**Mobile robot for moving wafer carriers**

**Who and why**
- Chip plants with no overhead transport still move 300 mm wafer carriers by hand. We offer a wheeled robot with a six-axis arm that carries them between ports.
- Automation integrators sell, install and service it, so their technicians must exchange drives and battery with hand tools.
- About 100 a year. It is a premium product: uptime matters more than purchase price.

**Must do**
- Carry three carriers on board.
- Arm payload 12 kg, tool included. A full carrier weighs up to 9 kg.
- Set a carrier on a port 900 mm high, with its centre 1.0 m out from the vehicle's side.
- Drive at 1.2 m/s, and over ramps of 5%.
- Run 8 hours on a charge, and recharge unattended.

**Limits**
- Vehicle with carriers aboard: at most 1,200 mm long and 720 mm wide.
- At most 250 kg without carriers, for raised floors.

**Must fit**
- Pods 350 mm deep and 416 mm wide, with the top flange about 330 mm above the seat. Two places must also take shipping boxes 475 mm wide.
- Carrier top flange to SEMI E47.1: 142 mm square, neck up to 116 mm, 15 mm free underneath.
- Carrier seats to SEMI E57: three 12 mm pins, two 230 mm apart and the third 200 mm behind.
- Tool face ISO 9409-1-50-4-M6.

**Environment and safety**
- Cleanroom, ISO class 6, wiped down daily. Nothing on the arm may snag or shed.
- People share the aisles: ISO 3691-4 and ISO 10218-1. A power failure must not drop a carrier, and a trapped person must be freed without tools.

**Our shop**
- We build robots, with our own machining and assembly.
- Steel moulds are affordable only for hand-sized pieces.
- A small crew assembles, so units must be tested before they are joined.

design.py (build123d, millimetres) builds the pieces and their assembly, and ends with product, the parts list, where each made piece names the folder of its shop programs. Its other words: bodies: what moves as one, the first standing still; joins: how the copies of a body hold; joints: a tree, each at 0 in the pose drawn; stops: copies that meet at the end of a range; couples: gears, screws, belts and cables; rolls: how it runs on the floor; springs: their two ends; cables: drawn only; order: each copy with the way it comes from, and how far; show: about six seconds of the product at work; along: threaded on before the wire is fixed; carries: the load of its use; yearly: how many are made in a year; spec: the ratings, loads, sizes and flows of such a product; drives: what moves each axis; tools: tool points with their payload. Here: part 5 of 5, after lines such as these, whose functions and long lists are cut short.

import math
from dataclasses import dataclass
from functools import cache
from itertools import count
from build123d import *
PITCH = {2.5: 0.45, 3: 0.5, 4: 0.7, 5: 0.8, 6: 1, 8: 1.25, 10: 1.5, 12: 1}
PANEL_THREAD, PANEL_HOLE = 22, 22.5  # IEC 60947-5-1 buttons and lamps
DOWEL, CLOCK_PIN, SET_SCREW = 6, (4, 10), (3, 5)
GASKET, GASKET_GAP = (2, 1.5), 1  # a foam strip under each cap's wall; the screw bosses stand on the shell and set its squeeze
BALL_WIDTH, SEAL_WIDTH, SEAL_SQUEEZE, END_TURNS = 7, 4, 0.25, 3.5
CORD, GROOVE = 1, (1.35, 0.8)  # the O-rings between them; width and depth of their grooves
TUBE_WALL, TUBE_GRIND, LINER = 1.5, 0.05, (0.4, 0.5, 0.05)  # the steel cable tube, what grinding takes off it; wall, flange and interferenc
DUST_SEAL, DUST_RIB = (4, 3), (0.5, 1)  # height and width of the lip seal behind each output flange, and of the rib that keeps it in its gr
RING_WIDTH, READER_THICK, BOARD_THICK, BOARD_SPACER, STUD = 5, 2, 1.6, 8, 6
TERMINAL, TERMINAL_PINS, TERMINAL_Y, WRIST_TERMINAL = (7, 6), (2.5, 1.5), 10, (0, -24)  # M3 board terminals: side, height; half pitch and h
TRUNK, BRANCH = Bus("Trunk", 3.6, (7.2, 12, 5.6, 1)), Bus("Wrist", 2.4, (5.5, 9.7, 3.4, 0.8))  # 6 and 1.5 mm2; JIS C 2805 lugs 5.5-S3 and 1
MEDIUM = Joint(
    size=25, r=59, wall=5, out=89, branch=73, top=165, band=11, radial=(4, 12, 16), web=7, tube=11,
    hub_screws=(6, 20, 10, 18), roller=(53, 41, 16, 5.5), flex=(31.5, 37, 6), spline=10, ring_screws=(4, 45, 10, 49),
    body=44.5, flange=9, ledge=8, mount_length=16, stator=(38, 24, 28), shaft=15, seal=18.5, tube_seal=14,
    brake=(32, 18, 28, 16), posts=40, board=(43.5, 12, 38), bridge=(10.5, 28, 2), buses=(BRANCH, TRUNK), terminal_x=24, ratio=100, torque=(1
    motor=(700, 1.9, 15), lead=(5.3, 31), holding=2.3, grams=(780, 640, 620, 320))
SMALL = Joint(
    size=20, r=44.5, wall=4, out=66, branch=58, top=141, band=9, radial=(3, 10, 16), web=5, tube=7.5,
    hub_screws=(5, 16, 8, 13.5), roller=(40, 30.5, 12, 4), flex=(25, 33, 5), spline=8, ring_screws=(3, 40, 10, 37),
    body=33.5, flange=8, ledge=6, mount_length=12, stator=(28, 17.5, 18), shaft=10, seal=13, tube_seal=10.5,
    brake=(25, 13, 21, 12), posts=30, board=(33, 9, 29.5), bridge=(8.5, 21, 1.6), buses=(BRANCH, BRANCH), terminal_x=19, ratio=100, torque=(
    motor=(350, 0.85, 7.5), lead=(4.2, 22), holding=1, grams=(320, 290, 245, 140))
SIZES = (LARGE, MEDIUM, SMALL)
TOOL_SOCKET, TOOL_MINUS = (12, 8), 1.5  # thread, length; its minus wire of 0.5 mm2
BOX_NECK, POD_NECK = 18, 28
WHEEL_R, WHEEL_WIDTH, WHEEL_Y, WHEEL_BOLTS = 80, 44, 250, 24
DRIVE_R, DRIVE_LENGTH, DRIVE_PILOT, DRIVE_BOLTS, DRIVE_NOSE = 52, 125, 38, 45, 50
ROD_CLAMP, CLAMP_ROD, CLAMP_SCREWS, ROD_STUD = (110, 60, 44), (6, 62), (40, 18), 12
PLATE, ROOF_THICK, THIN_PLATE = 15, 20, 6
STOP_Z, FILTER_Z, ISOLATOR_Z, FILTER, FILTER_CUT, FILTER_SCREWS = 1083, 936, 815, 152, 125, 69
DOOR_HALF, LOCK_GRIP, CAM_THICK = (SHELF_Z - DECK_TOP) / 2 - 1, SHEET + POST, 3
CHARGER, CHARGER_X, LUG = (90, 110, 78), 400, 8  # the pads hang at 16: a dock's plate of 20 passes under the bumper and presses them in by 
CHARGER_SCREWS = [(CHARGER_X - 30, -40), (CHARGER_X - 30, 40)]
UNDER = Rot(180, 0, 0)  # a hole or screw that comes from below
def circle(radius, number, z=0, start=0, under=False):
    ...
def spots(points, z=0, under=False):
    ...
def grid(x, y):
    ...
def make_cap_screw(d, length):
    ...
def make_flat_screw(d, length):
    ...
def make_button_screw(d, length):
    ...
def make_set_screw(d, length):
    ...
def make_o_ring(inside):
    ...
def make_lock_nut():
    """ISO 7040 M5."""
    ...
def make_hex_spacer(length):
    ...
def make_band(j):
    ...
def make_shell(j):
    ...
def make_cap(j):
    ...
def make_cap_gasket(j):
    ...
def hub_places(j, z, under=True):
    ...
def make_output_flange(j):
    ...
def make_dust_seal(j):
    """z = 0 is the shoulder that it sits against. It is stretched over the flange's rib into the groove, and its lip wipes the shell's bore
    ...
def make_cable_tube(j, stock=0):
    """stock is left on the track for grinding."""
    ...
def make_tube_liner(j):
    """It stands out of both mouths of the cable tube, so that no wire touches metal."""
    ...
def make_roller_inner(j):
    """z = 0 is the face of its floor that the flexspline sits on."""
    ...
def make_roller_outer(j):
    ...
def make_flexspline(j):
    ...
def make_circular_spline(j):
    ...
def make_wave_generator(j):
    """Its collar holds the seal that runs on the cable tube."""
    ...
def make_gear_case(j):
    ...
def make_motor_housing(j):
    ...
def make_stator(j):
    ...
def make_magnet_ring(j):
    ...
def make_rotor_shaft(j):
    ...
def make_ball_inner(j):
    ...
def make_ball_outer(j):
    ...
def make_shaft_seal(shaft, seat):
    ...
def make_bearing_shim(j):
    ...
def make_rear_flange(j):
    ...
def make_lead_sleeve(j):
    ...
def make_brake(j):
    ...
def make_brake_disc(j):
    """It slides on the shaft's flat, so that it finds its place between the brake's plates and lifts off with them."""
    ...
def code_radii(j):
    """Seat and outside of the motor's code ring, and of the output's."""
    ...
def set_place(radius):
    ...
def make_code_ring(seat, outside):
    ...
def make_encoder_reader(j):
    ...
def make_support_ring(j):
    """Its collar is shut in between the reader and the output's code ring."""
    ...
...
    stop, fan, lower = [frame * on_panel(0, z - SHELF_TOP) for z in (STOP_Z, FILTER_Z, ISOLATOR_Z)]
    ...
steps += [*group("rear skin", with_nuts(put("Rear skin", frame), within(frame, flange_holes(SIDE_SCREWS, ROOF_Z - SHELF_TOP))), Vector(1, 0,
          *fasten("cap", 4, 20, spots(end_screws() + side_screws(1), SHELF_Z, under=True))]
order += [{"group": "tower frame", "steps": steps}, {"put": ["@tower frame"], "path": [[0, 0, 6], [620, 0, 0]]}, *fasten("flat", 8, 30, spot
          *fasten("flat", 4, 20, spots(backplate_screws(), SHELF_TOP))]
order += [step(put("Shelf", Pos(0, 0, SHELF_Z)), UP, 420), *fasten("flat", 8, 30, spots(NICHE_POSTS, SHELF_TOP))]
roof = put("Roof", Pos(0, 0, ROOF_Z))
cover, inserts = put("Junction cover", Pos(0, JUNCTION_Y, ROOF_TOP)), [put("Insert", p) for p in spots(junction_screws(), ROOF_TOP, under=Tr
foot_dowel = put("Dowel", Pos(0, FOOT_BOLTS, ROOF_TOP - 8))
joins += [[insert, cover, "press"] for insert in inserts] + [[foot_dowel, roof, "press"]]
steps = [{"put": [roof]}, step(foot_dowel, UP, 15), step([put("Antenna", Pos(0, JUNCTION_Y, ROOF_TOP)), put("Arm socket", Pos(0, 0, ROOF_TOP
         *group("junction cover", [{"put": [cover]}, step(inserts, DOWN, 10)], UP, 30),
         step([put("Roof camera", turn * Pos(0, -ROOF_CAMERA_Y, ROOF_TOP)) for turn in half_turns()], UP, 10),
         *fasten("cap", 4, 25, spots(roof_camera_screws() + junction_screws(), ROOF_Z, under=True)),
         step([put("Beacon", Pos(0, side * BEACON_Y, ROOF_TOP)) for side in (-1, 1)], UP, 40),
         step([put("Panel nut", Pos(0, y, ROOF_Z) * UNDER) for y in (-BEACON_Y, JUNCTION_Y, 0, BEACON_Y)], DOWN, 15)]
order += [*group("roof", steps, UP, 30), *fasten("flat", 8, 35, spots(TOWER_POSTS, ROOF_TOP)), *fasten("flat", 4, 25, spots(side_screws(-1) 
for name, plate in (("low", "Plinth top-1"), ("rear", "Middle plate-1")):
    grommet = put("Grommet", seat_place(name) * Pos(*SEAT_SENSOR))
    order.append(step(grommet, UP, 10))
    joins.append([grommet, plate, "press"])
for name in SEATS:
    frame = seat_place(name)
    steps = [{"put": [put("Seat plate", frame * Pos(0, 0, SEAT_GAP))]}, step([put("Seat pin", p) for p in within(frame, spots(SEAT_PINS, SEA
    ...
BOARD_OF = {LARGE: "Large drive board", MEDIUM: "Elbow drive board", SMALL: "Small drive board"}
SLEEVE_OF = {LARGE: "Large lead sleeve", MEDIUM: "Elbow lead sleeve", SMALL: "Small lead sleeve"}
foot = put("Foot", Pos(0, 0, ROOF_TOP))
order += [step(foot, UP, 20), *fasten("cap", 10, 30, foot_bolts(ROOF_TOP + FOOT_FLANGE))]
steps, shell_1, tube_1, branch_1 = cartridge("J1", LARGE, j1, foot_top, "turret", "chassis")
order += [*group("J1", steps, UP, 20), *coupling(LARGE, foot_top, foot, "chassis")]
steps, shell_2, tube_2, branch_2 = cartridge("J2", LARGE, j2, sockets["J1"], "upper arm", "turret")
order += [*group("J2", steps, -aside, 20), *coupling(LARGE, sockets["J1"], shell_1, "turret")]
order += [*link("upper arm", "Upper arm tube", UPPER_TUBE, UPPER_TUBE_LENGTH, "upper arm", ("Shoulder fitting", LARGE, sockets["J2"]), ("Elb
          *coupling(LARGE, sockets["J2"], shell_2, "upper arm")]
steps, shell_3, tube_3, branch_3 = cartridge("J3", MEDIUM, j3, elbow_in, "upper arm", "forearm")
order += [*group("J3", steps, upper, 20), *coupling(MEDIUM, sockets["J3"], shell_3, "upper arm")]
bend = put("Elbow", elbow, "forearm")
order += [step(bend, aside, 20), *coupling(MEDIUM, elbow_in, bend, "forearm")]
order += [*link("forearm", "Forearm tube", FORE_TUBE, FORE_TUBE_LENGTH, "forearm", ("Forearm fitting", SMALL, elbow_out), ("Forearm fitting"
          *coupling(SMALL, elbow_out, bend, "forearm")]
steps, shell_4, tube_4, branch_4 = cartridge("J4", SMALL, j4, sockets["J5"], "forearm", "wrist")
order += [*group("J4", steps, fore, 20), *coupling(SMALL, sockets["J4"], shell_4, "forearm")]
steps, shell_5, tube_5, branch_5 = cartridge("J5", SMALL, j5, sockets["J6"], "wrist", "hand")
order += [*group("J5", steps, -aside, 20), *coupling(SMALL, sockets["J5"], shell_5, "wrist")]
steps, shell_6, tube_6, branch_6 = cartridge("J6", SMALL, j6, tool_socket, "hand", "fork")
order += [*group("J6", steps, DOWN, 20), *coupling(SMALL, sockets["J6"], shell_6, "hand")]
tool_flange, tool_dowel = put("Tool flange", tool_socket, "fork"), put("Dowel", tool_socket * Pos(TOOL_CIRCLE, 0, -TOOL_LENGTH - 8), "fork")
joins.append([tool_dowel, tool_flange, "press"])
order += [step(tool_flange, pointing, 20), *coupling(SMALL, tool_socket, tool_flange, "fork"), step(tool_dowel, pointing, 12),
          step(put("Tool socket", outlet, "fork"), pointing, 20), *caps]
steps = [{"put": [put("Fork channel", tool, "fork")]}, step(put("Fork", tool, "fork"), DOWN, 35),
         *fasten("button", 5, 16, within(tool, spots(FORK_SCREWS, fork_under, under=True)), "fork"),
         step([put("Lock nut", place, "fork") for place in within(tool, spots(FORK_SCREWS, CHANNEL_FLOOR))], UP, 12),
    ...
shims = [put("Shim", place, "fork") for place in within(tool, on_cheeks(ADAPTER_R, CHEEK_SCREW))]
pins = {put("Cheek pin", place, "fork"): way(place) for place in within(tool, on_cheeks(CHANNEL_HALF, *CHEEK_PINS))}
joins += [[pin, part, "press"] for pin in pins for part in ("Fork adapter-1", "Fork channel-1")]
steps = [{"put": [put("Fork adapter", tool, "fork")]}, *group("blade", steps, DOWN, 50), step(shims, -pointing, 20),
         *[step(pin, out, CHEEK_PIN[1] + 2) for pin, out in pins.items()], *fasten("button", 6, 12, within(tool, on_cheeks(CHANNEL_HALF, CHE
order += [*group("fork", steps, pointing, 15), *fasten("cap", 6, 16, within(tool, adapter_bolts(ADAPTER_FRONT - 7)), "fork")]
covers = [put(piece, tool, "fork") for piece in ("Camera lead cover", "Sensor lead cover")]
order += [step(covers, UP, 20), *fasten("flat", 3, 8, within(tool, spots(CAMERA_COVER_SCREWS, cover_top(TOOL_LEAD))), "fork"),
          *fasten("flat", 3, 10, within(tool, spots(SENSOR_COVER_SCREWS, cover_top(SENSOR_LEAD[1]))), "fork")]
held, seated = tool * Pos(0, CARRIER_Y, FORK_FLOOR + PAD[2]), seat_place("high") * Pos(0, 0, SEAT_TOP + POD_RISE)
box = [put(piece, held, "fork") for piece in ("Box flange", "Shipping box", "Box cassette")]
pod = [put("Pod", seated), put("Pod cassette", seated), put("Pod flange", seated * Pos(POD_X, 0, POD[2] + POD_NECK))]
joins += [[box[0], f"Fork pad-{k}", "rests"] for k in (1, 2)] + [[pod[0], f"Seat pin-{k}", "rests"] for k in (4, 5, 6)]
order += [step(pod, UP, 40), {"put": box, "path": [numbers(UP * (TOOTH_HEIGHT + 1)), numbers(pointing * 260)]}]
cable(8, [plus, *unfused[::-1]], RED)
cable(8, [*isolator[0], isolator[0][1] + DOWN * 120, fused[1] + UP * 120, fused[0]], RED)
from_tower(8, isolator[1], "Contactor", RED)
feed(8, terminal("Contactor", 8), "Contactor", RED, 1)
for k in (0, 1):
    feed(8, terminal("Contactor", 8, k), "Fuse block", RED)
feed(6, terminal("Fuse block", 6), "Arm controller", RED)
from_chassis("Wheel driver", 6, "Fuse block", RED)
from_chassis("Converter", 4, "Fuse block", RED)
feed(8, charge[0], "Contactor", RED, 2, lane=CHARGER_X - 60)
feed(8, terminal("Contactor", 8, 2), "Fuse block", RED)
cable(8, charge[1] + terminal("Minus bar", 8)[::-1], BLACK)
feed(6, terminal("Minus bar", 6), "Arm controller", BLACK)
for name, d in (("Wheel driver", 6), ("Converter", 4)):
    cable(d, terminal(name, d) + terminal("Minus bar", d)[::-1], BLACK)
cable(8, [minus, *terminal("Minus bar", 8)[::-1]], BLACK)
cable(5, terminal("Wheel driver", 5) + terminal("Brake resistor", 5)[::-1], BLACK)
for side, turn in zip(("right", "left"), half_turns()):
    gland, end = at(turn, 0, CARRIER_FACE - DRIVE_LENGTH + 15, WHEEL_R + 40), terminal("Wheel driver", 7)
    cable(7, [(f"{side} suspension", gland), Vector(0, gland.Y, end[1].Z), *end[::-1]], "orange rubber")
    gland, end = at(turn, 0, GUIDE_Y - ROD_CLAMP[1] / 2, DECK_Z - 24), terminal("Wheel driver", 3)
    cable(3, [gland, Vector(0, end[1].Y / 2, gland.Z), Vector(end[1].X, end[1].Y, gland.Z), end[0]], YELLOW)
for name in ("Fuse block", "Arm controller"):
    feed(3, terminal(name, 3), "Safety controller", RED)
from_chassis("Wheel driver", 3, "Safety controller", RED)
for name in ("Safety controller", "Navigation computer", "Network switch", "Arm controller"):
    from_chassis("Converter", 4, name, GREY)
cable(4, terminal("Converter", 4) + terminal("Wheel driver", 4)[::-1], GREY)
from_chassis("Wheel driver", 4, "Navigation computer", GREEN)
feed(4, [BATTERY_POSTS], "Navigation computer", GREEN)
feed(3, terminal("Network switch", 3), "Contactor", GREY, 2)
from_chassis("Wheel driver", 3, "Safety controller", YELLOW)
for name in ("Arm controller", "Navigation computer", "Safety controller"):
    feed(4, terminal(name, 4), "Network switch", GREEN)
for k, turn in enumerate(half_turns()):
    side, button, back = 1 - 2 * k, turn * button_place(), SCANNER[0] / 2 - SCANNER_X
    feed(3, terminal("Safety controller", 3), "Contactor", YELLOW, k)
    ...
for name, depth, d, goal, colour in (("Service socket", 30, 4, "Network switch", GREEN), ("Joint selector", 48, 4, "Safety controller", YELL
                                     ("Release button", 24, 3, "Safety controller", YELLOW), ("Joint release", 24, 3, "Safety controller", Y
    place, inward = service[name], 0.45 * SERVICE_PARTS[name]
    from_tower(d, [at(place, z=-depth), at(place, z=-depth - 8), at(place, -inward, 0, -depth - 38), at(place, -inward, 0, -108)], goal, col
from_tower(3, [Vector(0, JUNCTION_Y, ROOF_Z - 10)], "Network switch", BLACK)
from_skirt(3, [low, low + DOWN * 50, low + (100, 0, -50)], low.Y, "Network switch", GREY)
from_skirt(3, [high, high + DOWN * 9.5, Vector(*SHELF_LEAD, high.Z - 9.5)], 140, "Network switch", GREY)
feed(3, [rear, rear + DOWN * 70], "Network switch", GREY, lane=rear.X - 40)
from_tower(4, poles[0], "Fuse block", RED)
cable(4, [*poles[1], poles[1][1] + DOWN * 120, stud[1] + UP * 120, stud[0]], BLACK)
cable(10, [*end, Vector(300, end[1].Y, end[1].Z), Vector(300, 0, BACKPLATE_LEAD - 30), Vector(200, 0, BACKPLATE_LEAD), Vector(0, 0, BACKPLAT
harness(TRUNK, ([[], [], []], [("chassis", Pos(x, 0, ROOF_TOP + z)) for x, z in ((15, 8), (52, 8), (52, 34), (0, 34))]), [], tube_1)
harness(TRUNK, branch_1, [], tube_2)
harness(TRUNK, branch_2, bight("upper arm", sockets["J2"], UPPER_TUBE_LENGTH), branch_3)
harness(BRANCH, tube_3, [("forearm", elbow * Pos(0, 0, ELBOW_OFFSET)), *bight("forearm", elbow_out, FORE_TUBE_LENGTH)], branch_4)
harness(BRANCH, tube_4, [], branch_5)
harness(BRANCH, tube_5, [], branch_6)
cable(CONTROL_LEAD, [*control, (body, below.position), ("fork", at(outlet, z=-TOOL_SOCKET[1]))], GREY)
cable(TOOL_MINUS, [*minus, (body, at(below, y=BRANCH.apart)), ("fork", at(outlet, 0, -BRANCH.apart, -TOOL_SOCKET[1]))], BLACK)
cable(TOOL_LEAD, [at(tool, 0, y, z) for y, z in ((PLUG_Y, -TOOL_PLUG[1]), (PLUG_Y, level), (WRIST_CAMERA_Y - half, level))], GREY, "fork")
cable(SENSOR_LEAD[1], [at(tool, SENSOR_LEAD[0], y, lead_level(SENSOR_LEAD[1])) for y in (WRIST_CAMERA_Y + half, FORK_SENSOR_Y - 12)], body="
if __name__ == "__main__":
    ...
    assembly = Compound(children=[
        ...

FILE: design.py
        *[place * make_wave_generator(MEDIUM) for place in places["Wave generator 25"]],  # Wave generator 25
        *[place * make_flexspline(MEDIUM) for place in places["Flexspline 25"]],  # Flexspline 25
        *[place * make_output_flange(MEDIUM) for place in places["Output flange 25"]],  # Output flange 25
        *[place * make_cable_tube(MEDIUM) for place in places["Cable tube 25"]],  # Cable tube 25
        *[place * make_tube_liner(MEDIUM) for place in places["Tube liner 25"]],  # Tube liner 25
        *[place * make_dust_seal(MEDIUM) for place in places["Dust seal 25"]],  # Dust seal 25
        *[place * make_rear_flange(MEDIUM) for place in places["Rear flange 25"]],  # Rear flange 25
        *[place * make_brake(MEDIUM) for place in places["Brake 25"]],  # Brake 25
        *[place * make_brake_disc(MEDIUM) for place in places["Brake disc 25"]],  # Brake disc 25
        *[place * make_code_ring(*code_radii(MEDIUM)[0]) for place in places["Motor encoder ring 25"]],  # Motor encoder ring 25
        *[place * make_code_ring(*code_radii(MEDIUM)[1]) for place in places["Output encoder ring 25"]],  # Output encoder ring 25
        *[place * make_encoder_reader(MEDIUM) for place in places["Encoder reader 25"]],  # Encoder reader 25
        *[place * make_support_ring(MEDIUM) for place in places["Support ring 25"]],  # Support ring 25
        *[place * make_lead_sleeve(MEDIUM) for place in places["Elbow lead sleeve"]],  # Elbow lead sleeve
        *[place * make_drive_board(MEDIUM) for place in places["Elbow drive board"]],  # Elbow drive board
        *[place * make_bearing_shim(MEDIUM) for place in places["Bearing shim 25"]],  # Bearing shim 25
        *[place * make_circular_spline(MEDIUM) for place in places["Circular spline 25"]],  # Circular spline 25
        *[place * make_gear_case(MEDIUM) for place in places["Gear case 25"]],  # Gear case 25
        *[place * make_roller_outer(MEDIUM) for place in places["Roller bearing outer 25"]],  # Roller bearing outer 25
        *[place * make_roller_inner(MEDIUM) for place in places["Roller bearing inner 25"]],  # Roller bearing inner 25
        *[place * make_shell(MEDIUM) for place in places["Shell 25"]],  # Shell 25
        *[place * make_cap(MEDIUM) for place in places["Cap 25"]],  # Cap 25
        *[place * make_cap_gasket(MEDIUM) for place in places["Cap gasket 25"]],  # Cap gasket 25
        *[place * make_cable_guide(MEDIUM) for place in places["Cable guide 25"]],  # Cable guide 25
        *[place * make_band(MEDIUM) for place in places["Band 25"]],  # Band 25
        *[place * make_elbow() for place in places["Elbow"]],  # Elbow
        *[place * make_forearm_fitting() for place in places["Forearm fitting"]],  # Forearm fitting
        *[place * make_forearm_tube() for place in places["Forearm tube"]],  # Forearm tube
        *[place * make_band(SMALL) for place in places["Band 20"]],  # Band 20
        *[place * make_motor_housing(SMALL) for place in places["Motor housing 20"]],  # Motor housing 20
        *[place * make_stator(SMALL) for place in places["Stator 20"]],  # Stator 20
        *[place * make_shaft_seal(SMALL.shaft, SMALL.seal) for place in places["Shaft seal 20"]],  # Shaft seal 20
        *[place * make_shaft_seal(SMALL.tube, SMALL.tube_seal) for place in places["Tube seal 20"]],  # Tube seal 20
        *[place * make_o_ring(SMALL.gear_pilot + 0.5) for place in places["O-ring 20"]],  # O-ring 20
        *[place * make_socket(SMALL.motor_socket) for place in places["Motor socket 20"]],  # Motor socket 20
        *[place * make_rotor_shaft(SMALL) for place in places["Rotor shaft 20"]],  # Rotor shaft 20
        *[place * make_magnet_ring(SMALL) for place in places["Magnet ring 20"]],  # Magnet ring 20
        *[place * make_ball_outer(SMALL) for place in places["Ball bearing outer 20"]],  # Ball bearing outer 20
        *[place * make_ball_inner(SMALL) for place in places["Ball bearing inner 20"]],  # Ball bearing inner 20
        *[place * make_wave_generator(SMALL) for place in places["Wave generator 20"]],  # Wave generator 20
        *[place * make_flexspline(SMALL) for place in places["Flexspline 20"]],  # Flexspline 20
        *[place * make_output_flange(SMALL) for place in places["Output flange 20"]],  # Output flange 20
        *[place * make_cable_tube(SMALL) for place in places["Cable tube 20"]],  # Cable tube 20
        *[place * make_tube_liner(SMALL) for place in places["Tube liner 20"]],  # Tube liner 20
        *[place * make_dust_seal(SMALL) for place in places["Dust seal 20"]],  # Dust seal 20
        *[place * make_rear_flange(SMALL) for place in places["Rear flange 20"]],  # Rear flange 20
        *[place * make_lead_sleeve(SMALL) for place in places["Small lead sleeve"]],  # Small lead sleeve
        *[place * make_brake(SMALL) for place in places["Brake 20"]],  # Brake 20
        *[place * make_brake_disc(SMALL) for place in places["Brake disc 20"]],  # Brake disc 20
        *[place * make_code_ring(*code_radii(SMALL)[0]) for place in places["Motor encoder ring 20"]],  # Motor encoder ring 20
        *[place * make_code_ring(*code_radii(SMALL)[1]) for place in places["Output encoder ring 20"]],  # Output encoder ring 20
        *[place * make_encoder_reader(SMALL) for place in places["Encoder reader 20"]],  # Encoder reader 20
        *[place * make_support_ring(SMALL) for place in places["Support ring 20"]],  # Support ring 20
        *[place * make_drive_board(SMALL) for place in places["Small drive board"]],  # Small drive board
        *[place * make_bearing_shim(SMALL) for place in places["Bearing shim 20"]],  # Bearing shim 20
        *[place * make_circular_spline(SMALL) for place in places["Circular spline 20"]],  # Circular spline 20
        *[place * make_gear_case(SMALL) for place in places["Gear case 20"]],  # Gear case 20
        *[place * make_roller_outer(SMALL) for place in places["Roller bearing outer 20"]],  # Roller bearing outer 20
        *[place * make_roller_inner(SMALL) for place in places["Roller bearing inner 20"]],  # Roller bearing inner 20
        *[place * make_hex_spacer(20) for place in places["Hex spacer M3x20"]],  # Hex spacer M3x20
        *[place * make_shell(SMALL) for place in places["Shell 20"]],  # Shell 20
        *[place * make_cap(SMALL) for place in places["Cap 20"]],  # Cap 20
        *[place * make_cap_gasket(SMALL) for place in places["Cap gasket 20"]],  # Cap gasket 20
        *[place * make_cable_guide(SMALL) for place in places["Cable guide 20"]],  # Cable guide 20
        *[place * make_tool_flange() for place in places["Tool flange"]],  # Tool flange
        *[place * make_tool_socket() for place in places["Tool socket"]],  # Tool socket
        *[place * make_fork_channel() for place in places["Fork channel"]],  # Fork channel
        *[place * make_fork() for place in places["Fork"]],  # Fork
        *[place * make_lock_nut() for place in places["Lock nut"]],  # Lock nut
        *[place * make_wrist_camera() for place in places["Wrist camera"]],  # Wrist camera
        *[place * make_fork_sensor() for place in places["Fork sensor"]],  # Fork sensor
        *[place * make_camera_lead_cover() for place in places["Camera lead cover"]],  # Camera lead cover
        *[place * make_sensor_lead_cover() for place in places["Sensor lead cover"]],  # Sensor lead cover
        *[place * make_fork_pad() for place in places["Fork pad"]],  # Fork pad
        *[place * make_shim() for place in places["Shim"]],  # Shim
        *[place * make_cheek_pin() for place in places["Cheek pin"]],  # Cheek pin
        *[place * make_fork_adapter() for place in places["Fork adapter"]],  # Fork adapter
        *[place * make_carrier_flange(BOX_NECK) for place in places["Box flange"]],  # Box flange
        *[place * make_shipping_box() for place in places["Shipping box"]],  # Shipping box
        *[place * make_box_cassette() for place in places["Box cassette"]],  # Box cassette
        *[place * make_pod() for place in places["Pod"]],  # Pod
        *[place * make_pod_cassette() for place in places["Pod cassette"]],  # Pod cassette
        *[place * make_carrier_flange(POD_NECK) for place in places["Pod flange"]],  # Pod flange
        *[place * make_button_screw(3, 10) for place in places["Button screw M3x10"]],  # Button screw M3x10
        *[place * make_button_screw(3, 12) for place in places["Button screw M3x12"]],  # Button screw M3x12
        *[place * make_button_screw(4, 8) for place in places["Button screw M4x8"]],  # Button screw M4x8
        *[place * make_button_screw(5, 8) for place in places["Button screw M5x8"]],  # Button screw M5x8
        *[place * make_button_screw(5, 16) for place in places["Button screw M5x16"]],  # Button screw M5x16
        *[place * make_button_screw(6, 12) for place in places["Button screw M6x12"]],  # Button screw M6x12
        *[place * make_cap_screw(3, 6) for place in places["Cap screw M3x6"]],  # Cap screw M3x6
        *[place * make_cap_screw(3, 8) for place in places["Cap screw M3x8"]],  # Cap screw M3x8
        *[place * make_cap_screw(3, 12) for place in places["Cap screw M3x12"]],  # Cap screw M3x12
        *[place * make_cap_screw(3, 16) for place in places["Cap screw M3x16"]],  # Cap screw M3x16
        *[place * make_cap_screw(3, 40) for place in places["Cap screw M3x40"]],  # Cap screw M3x40
        *[place * make_cap_screw(4, 6) for place in places["Cap screw M4x6"]],  # Cap screw M4x6
        *[place * make_cap_screw(4, 10) for place in places["Cap screw M4x10"]],  # Cap screw M4x10
        *[place * make_cap_screw(4, 16) for place in places["Cap screw M4x16"]],  # Cap screw M4x16
        *[place * make_cap_screw(4, 20) for place in places["Cap screw M4x20"]],  # Cap screw M4x20
        *[place * make_cap_screw(4, 25) for place in places["Cap screw M4x25"]],  # Cap screw M4x25
        *[place * make_cap_screw(4, 45) for place in places["Cap screw M4x45"]],  # Cap screw M4x45
        *[place * make_cap_screw(5, 10) for place in places["Cap screw M5x10"]],  # Cap screw M5x10
        *[place * make_cap_screw(5, 12) for place in places["Cap screw M5x12"]],  # Cap screw M5x12
        *[place * make_cap_screw(5, 16) for place in places["Cap screw M5x16"]],  # Cap screw M5x16
        *[place * make_cap_screw(5, 20) for place in places["Cap screw M5x20"]],  # Cap screw M5x20
        *[place * make_cap_screw(5, 25) for place in places["Cap screw M5x25"]],  # Cap screw M5x25
        *[place * make_cap_screw(5, 55) for place in places["Cap screw M5x55"]],  # Cap screw M5x55
        *[place * make_cap_screw(6, 16) for place in places["Cap screw M6x16"]],  # Cap screw M6x16
        *[place * make_cap_screw(6, 20) for place in places["Cap screw M6x20"]],  # Cap screw M6x20
        *[place * make_cap_screw(6, 25) for place in places["Cap screw M6x25"]],  # Cap screw M6x25
        *[place * make_cap_screw(6, 35) for place in places["Cap screw M6x35"]],  # Cap screw M6x35
        *[place * make_cap_screw(8, 12) for place in places["Cap screw M8x12"]],  # Cap screw M8x12
        *[place * make_cap_screw(8, 25) for place in places["Cap screw M8x25"]],  # Cap screw M8x25
        *[place * make_cap_screw(10, 30) for place in places["Cap screw M10x30"]],  # Cap screw M10x30
        *[place * make_flat_screw(3, 8) for place in places["Flat screw M3x8"]],  # Flat screw M3x8
        *[place * make_flat_screw(3, 10) for place in places["Flat screw M3x10"]],  # Flat screw M3x10
        *[place * make_flat_screw(4, 12) for place in places["Flat screw M4x12"]],  # Flat screw M4x12
        *[place * make_flat_screw(4, 20) for place in places["Flat screw M4x20"]],  # Flat screw M4x20
        *[place * make_flat_screw(4, 25) for place in places["Flat screw M4x25"]],  # Flat screw M4x25
        *[place * make_flat_screw(5, 16) for place in places["Flat screw M5x16"]],  # Flat screw M5x16
        *[place * make_flat_screw(5, 20) for place in places["Flat screw M5x20"]],  # Flat screw M5x20
        *[place * make_flat_screw(8, 20) for place in places["Flat screw M8x20"]],  # Flat screw M8x20
        *[place * make_flat_screw(8, 25) for place in places["Flat screw M8x25"]],  # Flat screw M8x25
        *[place * make_flat_screw(8, 30) for place in places["Flat screw M8x30"]],  # Flat screw M8x30
        *[place * make_flat_screw(8, 35) for place in places["Flat screw M8x35"]],  # Flat screw M8x35
        *[place * make_set_screw(3, 5) for place in places["Set screw M3x5"]],  # Set screw M3x5
    ])


def made(folder, material, finish, **more):
    return {"folder": folder, "material": material, "finish": finish, **more}


def bought(name, finish, material, grams, *threads, **more):
    return {"bought": name, "finish": finish, "material": material, "grams": grams, **({"threads": list(threads)} if threads else {}), **more}


def female(d, where, depth):
    return [{"male": False, "d": d, "pitch": PITCH.get(d, 1), "from": numbers(p.position), "to": numbers(at(p, z=-depth))} for p in where]


def male(d, length, pitch=1):
    return {"male": True, "d": d, "pitch": pitch, "from": [0, 0, 0], "to": [0, 0, -length]}


ALLOY, CASTING, SKIN, STEEL = "aluminium 6061-T6", "aluminium A356", "aluminium 5052-H32", "mild steel S235"
WHITE, ORANGE, SILVER, DARK = "#eeeef0 paint", "#f0571e paint", "#d9dadf paint", "#15171e plastic"
# All screws have a nylon locking patch; those in the joints are of class 12.9, the countersunk ones 10.9
STANDARDS = {"Cap": "ISO4762", "Flat": "ISO10642", "Button": "ISO7380"}
pieces = {name: {"bought": f"{STANDARDS[name.split()[0]]} {name.split()[-1]}"} for name in places if " screw M" in name and name.split()[0] in STANDARDS}
pieces |= {name: bought(f"hex spacer {name.split()[-1]} male-female", "brass", "brass C360", round(0.2 * length, 1), male(3, STUD, 0.5), *female(3, [Pos(0, 0, length)], STUD))
           for name in places if name.startswith("Hex spacer") for length in [int(name.rpartition("x")[2])]}
for j in SIZES:
    n, (roller_g, gear_g, motor_g, brake_g) = j.size, j.grams
    gear, roller = f"strain wave reducer set size {n}, long cup, {j.ratio}:1", f"sealed crossed roller bearing {2 * j.hub_pilot:g}x{2 * j.roller[0]:g}x{j.roller[2] + j.roller[3]:g}, pitch circle {2 * j.roller[1]:g}"
    motor = f"frameless motor {2 * j.stator[0]} mm 48 V {j.motor[0]} W, {j.motor[1]} N m at {j.motor[2]} A"
    brake = f"spring-applied brake {2 * j.brake[0]} mm 48 V {j.holding} N m, bore {2 * j.shaft - 1}"
    rings = [bought(f"magnetic code ring, bore {2 * seat:g}, with a set screw's thread", "blackened steel", "stainless steel 430", j.shaft + 10, *female(SET_SCREW[0], [set_place(outside)], outside - seat))
             for seat, outside in code_radii(j)]
    ball = "BEARING 6804" if j is SMALL else f"ball bearing 68{j.shaft * 2 // 5:02d} {2 * j.shaft}x{2 * j.ball}x{BALL_WIDTH}"
    pieces |= {
        f"Shell {n}": made(f"shell_{n}", CASTING, ORANGE),
        f"Cap {n}": made(f"cap_{n}", "ABS", DARK),
        f"Band {n}": made(f"band_{n}", "rubber EPDM", "black rubber"),
        f"Output flange {n}": made(f"output_flange_{n}", "aluminium 7075-T6", "aluminium"),
        f"Cable tube {n}": made(f"cable_tube_{n}", "steel C45", "steel"),
        f"Tube liner {n}": bought(f"PTFE tube {2 * (j.tube - TUBE_WALL):g} x {LINER[0]}, cut to length and flanged", "white plastic", "PTFE", round(0.7 * j.tube)),
        f"Dust seal {n}": bought(f"dust seal with an outside lip, FKM {2 * (j.bore - DUST_SEAL[0]):g}x{2 * j.bore:g}x{DUST_SEAL[1]}", "black rubber", "rubber FKM", round(j.bore / 10)),
        f"Cap gasket {n}": bought(f"self-adhesive closed-cell foam strip {GASKET[0]} x {GASKET[1]}, cut for a {2 * j.r:g} rim", "black rubber", "foam", 0.3),
        f"Gear case {n}": made(f"gear_case_{n}", "aluminium 7075-T6", "aluminium"),
        f"Motor housing {n}": made(f"motor_housing_{n}", ALLOY, "black anodised aluminium"),
        f"Rotor shaft {n}": made(f"rotor_shaft_{n}", "alloy steel 42CrMo4", "steel"),
        f"Rear flange {n}": made(f"rear_flange_{n}", ALLOY, "black anodised aluminium"),
        f"Cable guide {n}": made(f"cable_guide_{n}", "PA12", "white plastic"),
        f"Support ring {n}": made(f"support_ring_{n}", "acetal (POM)", "white plastic"),
        f"Roller bearing outer {n}": bought(roller, "steel", "bearing steel 100Cr6", round(0.55 * roller_g)),
        f"Roller bearing inner {n}": bought(roller, "steel", "bearing steel 100Cr6", round(0.45 * roller_g)),
        f"Circular spline {n}": bought(gear, "steel", "alloy steel 42CrMo4", round(0.6 * gear_g)),
        f"Flexspline {n}": bought(gear, "steel", "alloy steel 42CrMo4", round(0.17 * gear_g), *female(j.hub_screws[0], hub_places(j, 0), j.flex[2])),
        f"Wave generator {n}": bought(gear, "steel", "bearing steel 100Cr6", round(0.23 * gear_g)),
        f"Stator {n}": bought(motor, "copper", "electrical steel M270-35A", round(0.75 * motor_g)),
        f"Magnet ring {n}": bought(motor, "blackened steel", "steel C45", round(0.25 * motor_g)),
        f"Ball bearing outer {n}": bought(ball, "steel", "bearing steel 100Cr6", j.shaft),
        f"Ball bearing inner {n}": bought(ball, "steel", "bearing steel 100Cr6", round(0.7 * j.shaft)),
        f"Shaft seal {n}": bought(f"shaft seal FKM {2 * j.shaft}x{2 * j.seal:g}x{SEAL_WIDTH}", "brown rubber", "rubber FKM", 3),
        f"Tube seal {n}": bought(f"shaft seal FKM {2 * j.tube:g}x{2 * j.tube_seal:g}x{SEAL_WIDTH}", "brown rubber", "rubber FKM", 2),
        f"O-ring {n}": {"bought": f"ORING {2 * j.gear_pilot + 1:g}x{CORD}"},
        f"Motor socket {n}": bought(f"keyed motor connector, 3 poles at {j.bridge[0]} mm, 60 V {5 * math.ceil(j.peak_amps / 5) + 5} A", "black plastic", "PBT-GF30 V0", round(j.bridge[0] / 3)),
        SLEEVE_OF[j]: bought(f"insulating sleeve {j.lead[0] + 0.2:g} x {j.lead_hole + 0.2:g}", "white plastic", "silicone", 0.15),
        BOARD_OF[j]: made(BOARD_OF[j].lower().replace(" ", "_"), "FR4", "green plastic"),
        f"Bearing shim {n}": bought(f"ground shim ring {2 * j.ball - 5}x{2 * j.ball - 0.2}, picked from 0.3 to 0.9 in steps of 0.02", "steel", "spring steel", 1.5),
        f"Brake {n}": bought(brake, "zinc steel", "mild steel S235", round(0.85 * brake_g)),
        f"Brake disc {n}": bought(brake, "dark grey plastic", "steel C45", round(0.15 * brake_g)),
        f"Motor encoder ring {n}": rings[0],
        f"Output encoder ring {n}": rings[1],
        f"Encoder reader {n}": bought(f"two-sided absolute encoder reader 3.3 V, size {n}", "green plastic", "FR4", round(j.board[0] / 2))}

UNIT_NAMES = {
    "Arm controller": ("arm motion controller 48 V with a 24 V logic supply, a limit of 35 A, soft start, brake chopper, terminated CAN, and 2 A fuses in the arm's logic and enable leads", 2200),
    "Navigation computer": ("fanless computer 24 V 45 W", 1300),
    "Safety controller": ("safety controller 24 V 6 W with speed and standstill monitor, and two separate outputs of two relay contacts, 48 V 6 A", 450), "Network switch": ("Ethernet switch with radio and I/O, 24 V 8 W", 400),
    "Contactor": ("DC safety contactor 48 V 100 A, 24 V coil", 350), "Fuse holder": ("fuse holder with 80 A fuse", 120), "Minus bar": ("covered bus bar 150 A with six studs", 140),
    "Fuse block": ("fuse block 58 V, two inputs, with fuses of 40 and 40 A on one, and of 50, 15, 15 and 5 A on the other", 180),
    "Wheel driver": ("two-axis servo driver 48 V 2 x 20 A with a 24 V logic supply, soft start, safe torque off and four brake outputs", 750), "Converter": ("DC converter 48 V to 24 V 480 W, outputs fused at 5 A", 800),
    "Brake resistor": ("braking resistor 5 ohm 200 W", 300)}
WHEEL_DRIVE, CASTER = "wheel servo motor 48 V 400 W with 20:1 gearhead, safety encoder and brake with hand release", "swivel caster 75 mm, 120 kg"
SCANNER_NAME = "safety laser scanner 80 x 80 x 95, type 3, 24 V 6 W, with two safe outputs and Ethernet"
BOX, POD_NAME = "300 mm wafer shipping box", "300 mm front-opening wafer pod"
pieces |= {name: bought(what, "dark grey paint", ALLOY, grams) for name, (what, grams) in UNIT_NAMES.items()}
pieces |= {
    "Board terminal": bought("solder-in board terminal M3, 7 x 7, 50 A", "brass", "brass C360", 2, *female(3, [Pos(0, 0, TERMINAL[1])], TERMINAL[1])),
    "Control socket": bought("Molex Pico-Lock 1.5 side-entry connector, 4 poles, 150 V 3 A", "black plastic", "PA6-GF30 V0", 0.3),
    "Trunk lug": bought("crimp ring lug 5.5-S3 for 6 mm2, 50 A", "copper", "copper", 1.2),
    "Wrist lug": bought("crimp ring lug 1.25-3 for 1.5 mm2, 19 A", "copper", "copper", 0.4),
    **{f"{bus.name} tie": bought("cable tie 2.5 x 100", "white plastic", "PA6", 0.15) for bus in (TRUNK, BRANCH)},
    "Brake socket": bought("Molex PicoBlade side-entry connector, 2 poles, 125 V 1 A", "white plastic", "PA6-GF30 V0", 0.2),
    "Encoder socket": bought("JST SH side-entry connector, 6 poles", "white plastic", "PA6-GF30 V0", 0.2),
    "Arm socket": bought("sealed round connector 22 mm with 2 power poles of 50 A and 4 signal poles, with angled plug and cable grip", "black plastic", "PA6-GF30 V0", 45, male(PANEL_THREAD, ROOF_THICK + 10)),
    "Grommet": bought("cable grommet for a 16 mm hole", "black rubber", "rubber EPDM", 1),
    "Wide grommet": bought("cable grommet for a 60 mm hole", "black rubber", "rubber EPDM", 4),
    "Chassis grommet": bought("cable grommet for a 25 mm hole", "black rubber", "rubber EPDM", 3),
    "Button screw M4x8": {"bought": "ISO7380 M4x8", "finish": WHITE},
    "Foot": made("foot", ALLOY, "aluminium"),
    "Shoulder fitting": made("shoulder_fitting", ALLOY, SILVER),
    "Elbow fitting": made("elbow_fitting", ALLOY, SILVER),
    "Forearm fitting": made("forearm_fitting", ALLOY, SILVER),
    "Upper arm tube": made("upper_arm_tube", ALLOY, SILVER),
    "Forearm tube": made("forearm_tube", ALLOY, SILVER),
    "Elbow": made("elbow", CASTING, ORANGE),
    "Tool flange": made("tool_flange", "aluminium 7075-T6", "aluminium"),
    "Tool socket": bought("M8 panel socket, 4 poles, IP67, M12x1 with O-ring and potted leads, with an angled plug", "black plastic", "PA6-GF30 V0", 12, male(*TOOL_SOCKET)),
    "Fork adapter": made("fork_adapter", "aluminium 7075-T6", "aluminium"),
    "Fork channel": made("fork_channel", "stainless steel 304", "stainless steel"),
    "Fork": made("fork", "stainless steel 304", "stainless steel"),
    "Fork pad": made("fork_pad", "acetal (POM)", "black plastic"),
    "Wrist camera": bought("marker camera 24 V 3 W with terminated CAN and a sensor port", "black plastic", ALLOY, 70, *female(3, spots([(x, 0) for x, _ in camera_screws()], under=True), 6)),
    "Fork sensor": bought("reflex presence sensor 24 V with brass insert", "black plastic", "ABS", 6, *female(3, [UNDER], 6)),
    "Camera lead cover": made("camera_lead_cover", "acetal (POM)", "black plastic"),
    "Sensor lead cover": made("sensor_lead_cover", "acetal (POM)", "black plastic"),
    "Box flange": bought(BOX, "black plastic", "PC", 180, prop=True),
    "Shipping box": bought(BOX, "clear", "PC", 3400, prop=True),
    "Box cassette": bought(BOX, "white plastic", "PP", 700, prop=True),
    "Pod flange": bought(POD_NAME, "black plastic", "PC", 180, prop=True),
    "Pod": bought(POD_NAME, "clear", "PC", 3400, prop=True),
    "Pod cassette": bought(POD_NAME, "white plastic", "PP", 700, prop=True),
    "Chassis plate": made("chassis_plate", STEEL, "dark grey paint"),
    "Skirt": made("skirt", "ABS", "#eeeef0 plastic"),
    "Skirt bracket": made("skirt_bracket", STEEL, "zinc steel"),
    "Bumper rail": made("bumper_rail", STEEL, "black paint"),
    "Gusset": made("gusset", ALLOY, "aluminium"),
    "Scanner bracket": made("scanner_bracket", STEEL, "zinc steel"),
    "Side panel": made("side_panel", SKIN, "#e4e4ea paint"),
    "Edge trim": made("edge_trim", "rubber EPDM", "black rubber"),
    "Battery strap": made("battery_strap", STEEL, "zinc steel"),
    "Battery stop": made("battery_stop", STEEL, "zinc steel"),
    "Wheel carrier": made("wheel_carrier", ALLOY, "aluminium"),
    "Guide bush": made("guide_bush", "phosphor bronze", "bronze"),
    "Guide post": made("guide_post", "stainless steel 303", "stainless steel"),
    "Wheel spring": made("wheel_spring", "spring steel", "blackened steel"),
    "Wheel drive": bought(WHEEL_DRIVE, "black paint", ALLOY, 3900, *female(5, drive_bolts(), 11)),
    "Wheel drive output": bought(WHEEL_DRIVE, "steel", "steel C45", 900, *female(6, circle(WHEEL_BOLTS, 4, DRIVE_NOSE), 12)),
    "Rod clamp": bought("spring-applied rod clamp for a 12 mm rod, 48 V 12 W, holds 800 N", "black anodised aluminium", ALLOY, 900, *female(5, spots(grid(*CLAMP_SCREWS)), 12)),
    "Clamp rod": bought("hardened and hard-chromed rod 12 x 62 with an M8 stud", "chrome", "steel C45", 58, male(8, ROD_STUD, PITCH[8])),
    "Wheel": bought("drive wheel 160 x 44, conductive polyurethane on aluminium", "#d9822b rubber", ALLOY, 1300),
    "Caster plate": bought(CASTER, "zinc steel", STEEL, 280),
    "Caster fork": bought(CASTER, "zinc steel", STEEL, 170),
    "Caster wheel": bought(CASTER, "grey rubber", "PA6", 190),
    "Battery": bought("lithium iron phosphate battery 48 V 50 Ah with management board, thermistors and CAN", "#2a4f86 paint", "steel DC01", 23000),
    "Charging contacts": bought("sprung charging collector 60 V 40 A", "black plastic", "PA6-GF30 V0", 600, *female(5, spots([(x - CHARGER_X, y) for x, y in CHARGER_SCREWS]), 12)),
    "Scanner": bought(SCANNER_NAME, "black plastic", ALLOY, 760, *female(5, scanner_threads(), 8)),
    "Scanner window": bought(SCANNER_NAME, "#c0281e plastic", "PC", 40),
    "Bumper": bought("self-adhesive safety edge 33 x 11, two channels, made to length", "black rubber", "rubber EPDM", 420),
    "Corner light": bought("self-adhesive LED strip 24 V 2 W, left", "#cfd0d2 plastic", "silicone", 12),
    "Other corner light": bought("self-adhesive LED strip 24 V 2 W, right", "#cfd0d2 plastic", "silicone", 12),
    "Push button": bought("reset button 22 mm 24 V", "black plastic", "PA6", 30, male(PANEL_THREAD, 24)),
    "Release button": bought("hold-to-run button 22 mm 24 V for the wheels' brakes, two contacts", "black plastic", "PA6", 30, male(PANEL_THREAD, 24)),
    "Joint selector": bought("step switch with a knob, 22 mm 24 V, off and six positions", "black plastic", "PA6", 70, male(PANEL_THREAD, 48)),
    "Joint release": bought("shrouded hold-to-run button 22 mm 24 V, two contacts", "#e8b422 plastic", "PA6", 35, male(PANEL_THREAD, 24)),
    "Antenna": bought("wireless LAN puck antenna, 22 mm stud", "black plastic", "ABS", 40, male(PANEL_THREAD, ROOF_THICK + 10)),
    "Plinth block": made("plinth_block", ALLOY, "aluminium"),
    "Deck": made("deck", ALLOY, "aluminium"),
    "Middle plate": made("middle_plate", ALLOY, "aluminium"),
    "Shelf": made("shelf", ALLOY, "aluminium"),
    "Plinth top": made("plinth_top", ALLOY, "aluminium"),
    "Roof": made("roof", ALLOY, "aluminium"),
    **{f"{name} post": made(f"{name.lower()}_post", "aluminium 6063-T6", "aluminium") for name in ("Base", "Plinth", "Cabinet", "Door", "Tower")},
    **{name: made(name.lower().replace(" ", "_"), SKIN, WHITE) for name in ("Front skin", "Rear skin", "Control panel", "Service panel", "Niche wall", "Plinth wall", "Tower door", "Rear door")},
    "Backplate": made("backplate", "galvanised steel DX51D", "zinc steel"),
    "Long cam": made("long_cam", "stainless steel 304", "stainless steel"),
    "Short cam": made("short_cam", "stainless steel 304", "stainless steel"),
    "Cam lock": bought("quarter-turn compression latch 22 mm, grip adjustable from 38 to 46", "chrome", "zinc", 120, male(PANEL_THREAD, 28), *female(5, [Pos(0, 0, 0.2 - LOCK_GRIP - CAM_THICK) * UNDER], 10)),
    "Side sensor": bought("self-adhesive time-of-flight sensor 24 V with two monitored outputs", "black plastic", "ABS", 15),
    "Filter fan": bought("filter fan 24 V 5 W, 125 mm cut-out", "#c9ccd4 plastic", "ABS V0", 380, *female(3, spots(grid(FILTER_SCREWS, FILTER_SCREWS), under=True), 7)),
    "Stop button": bought("emergency stop button 22 mm, two break contacts", "#b5121b plastic", "PA6", 55, male(PANEL_THREAD, 48)),
    "Stop collar": bought("emergency stop guard ring 68 mm", "#e8b422 plastic", "PA6", 12),
    "Isolator handle": bought("isolator handle for four-hole mounting, with brass inserts", "black plastic", "PA6", 70, *female(4, isolator_screws(), 6)),
    "Isolator switch": bought("DC isolator switch 60 V 100 A", "dark grey plastic", "PA6-GF30 V0", 190),
    "Service socket": bought("Ethernet service socket 22 mm", "black plastic", "PA6", 25, male(PANEL_THREAD, 30)),
    "Charging socket": bought("two-pole charging socket 22 mm, 60 V 20 A, keyed, with recessed contacts and a cap", "black plastic", "PA6-GF30 V0", 30, male(PANEL_THREAD, 30)),
    "Beacon": bought("LED dome beacon 24 V 2 W", "#e8401c plastic", "PC", 55, male(PANEL_THREAD, ROOF_THICK + 10)),
    "Roof camera": bought("two-way depth camera 24 V 3 W with brass inserts", "#1d1412 plastic", "ABS", 300, *female(4, spots([(x, 0) for x, _ in roof_camera_screws()[:2]], under=True), 7)),
    "Junction cover": made("junction_cover", "PA12", "#f4f0e6 plastic"),
    "Seat plate": made("seat_plate", ALLOY, "aluminium"),
    "Seat pin": made("seat_pin", "stainless steel 303", "stainless steel"),
    "Seat spacer": bought("spacer 5.3 x 15 x 6", "black plastic", ALLOY, 3),
    "Seat sensor": bought("flat optical sensor for clear plastics, 1 to 60 mm, 24 V, with brass inserts", "black plastic", "PBT-GF30", 8, *female(3, sensor_screws(), 5)),
    "Panel nut": bought("panel nut M22x1", "zinc steel", STEEL, 9, *female(PANEL_THREAD, [UNDER], 5)),
    "Clinch nut": {"bought": "CLINCH M4"},
    "Insert": {"bought": "INSERT M4x6"},
    "Lock nut": {"bought": "ISO7040 M5"},
    "Set screw M3x5": bought("set screw M3x5 with a nylon tip", "blackened steel", "steel C45", 0.2, male(*SET_SCREW, PITCH[3])),  # it spares the cable tube's thin wall
    "Shim": bought("shim ring DIN 988 6x12x0.5", "steel", "stainless steel 304", 0.3),
    "Cheek pin": bought("coiled spring pin ISO 8750 5x14", "stainless steel", "stainless steel 304", 1.3),
    "Pin": {"bought": "ISO2338 4x10"},
    "Dowel": {"bought": "ISO2338 6x16"},
    "Door pin": {"bought": "ISO2338 6x60"}}

product = {
    "name": "Cleanroom mobile manipulator for wafer carriers",
    "yearly": 100,
    "pieces": pieces,
    "bodies": bodies,
    "joins": joins,
    "joints": joints,
    "stops": stops,
    "couples": couples,
    "springs": springs,
    "drives": drives,
    "cables": cables,
    # The arm's 12 kg, where they act: the fork of 2.7 kg as drawn, and a full carrier on its pads
    "tools": [{"on": "Fork-1", "at": numbers(held.position), "payload_kg": 9.3}],
    "rolls": {"along": [-1, 0, 0], "wheels": rolling},
    "carries": [{"on": [f"Seat pin-{k}" for k in (1, 2, 3)], "newtons": 90}, {"on": [f"Seat pin-{k}" for k in (7, 8, 9)], "newtons": 90},
                {"on": ["Fork pad-1", "Fork pad-2"], "newtons": 90}],
    "order": order,
    # Shown faster than the controller lets the arm carry
    "show": [{"move": {"J2": 34, "J3": -10, "J4": 24}, "seconds": 1},
             {"move": {"J1": 87.3, "J2": 27.8, "J3": 6.3, "J4": 34.1, "J5": -181.8, "J6": 6}, "seconds": 2},
             {"move": {"J2": 31.8, "J3": -8.5, "J4": 23.3, "J6": 0}, "seconds": 1},
             {"move": {"J2": 27.5, "J3": -8.6, "J4": 18.9}, "seconds": 0.8},
             {"move": {"roll": 600}, "seconds": 1.2}],
    # The mass is an estimate: 212 kg for the robot, and 8.6 kg for the two empty carriers
    "spec": {"grams": 220600, "volts": 48, "watts": 300, "run_hours": 8, "mates": [["Tool flange-1", "PCD 50"]]}}
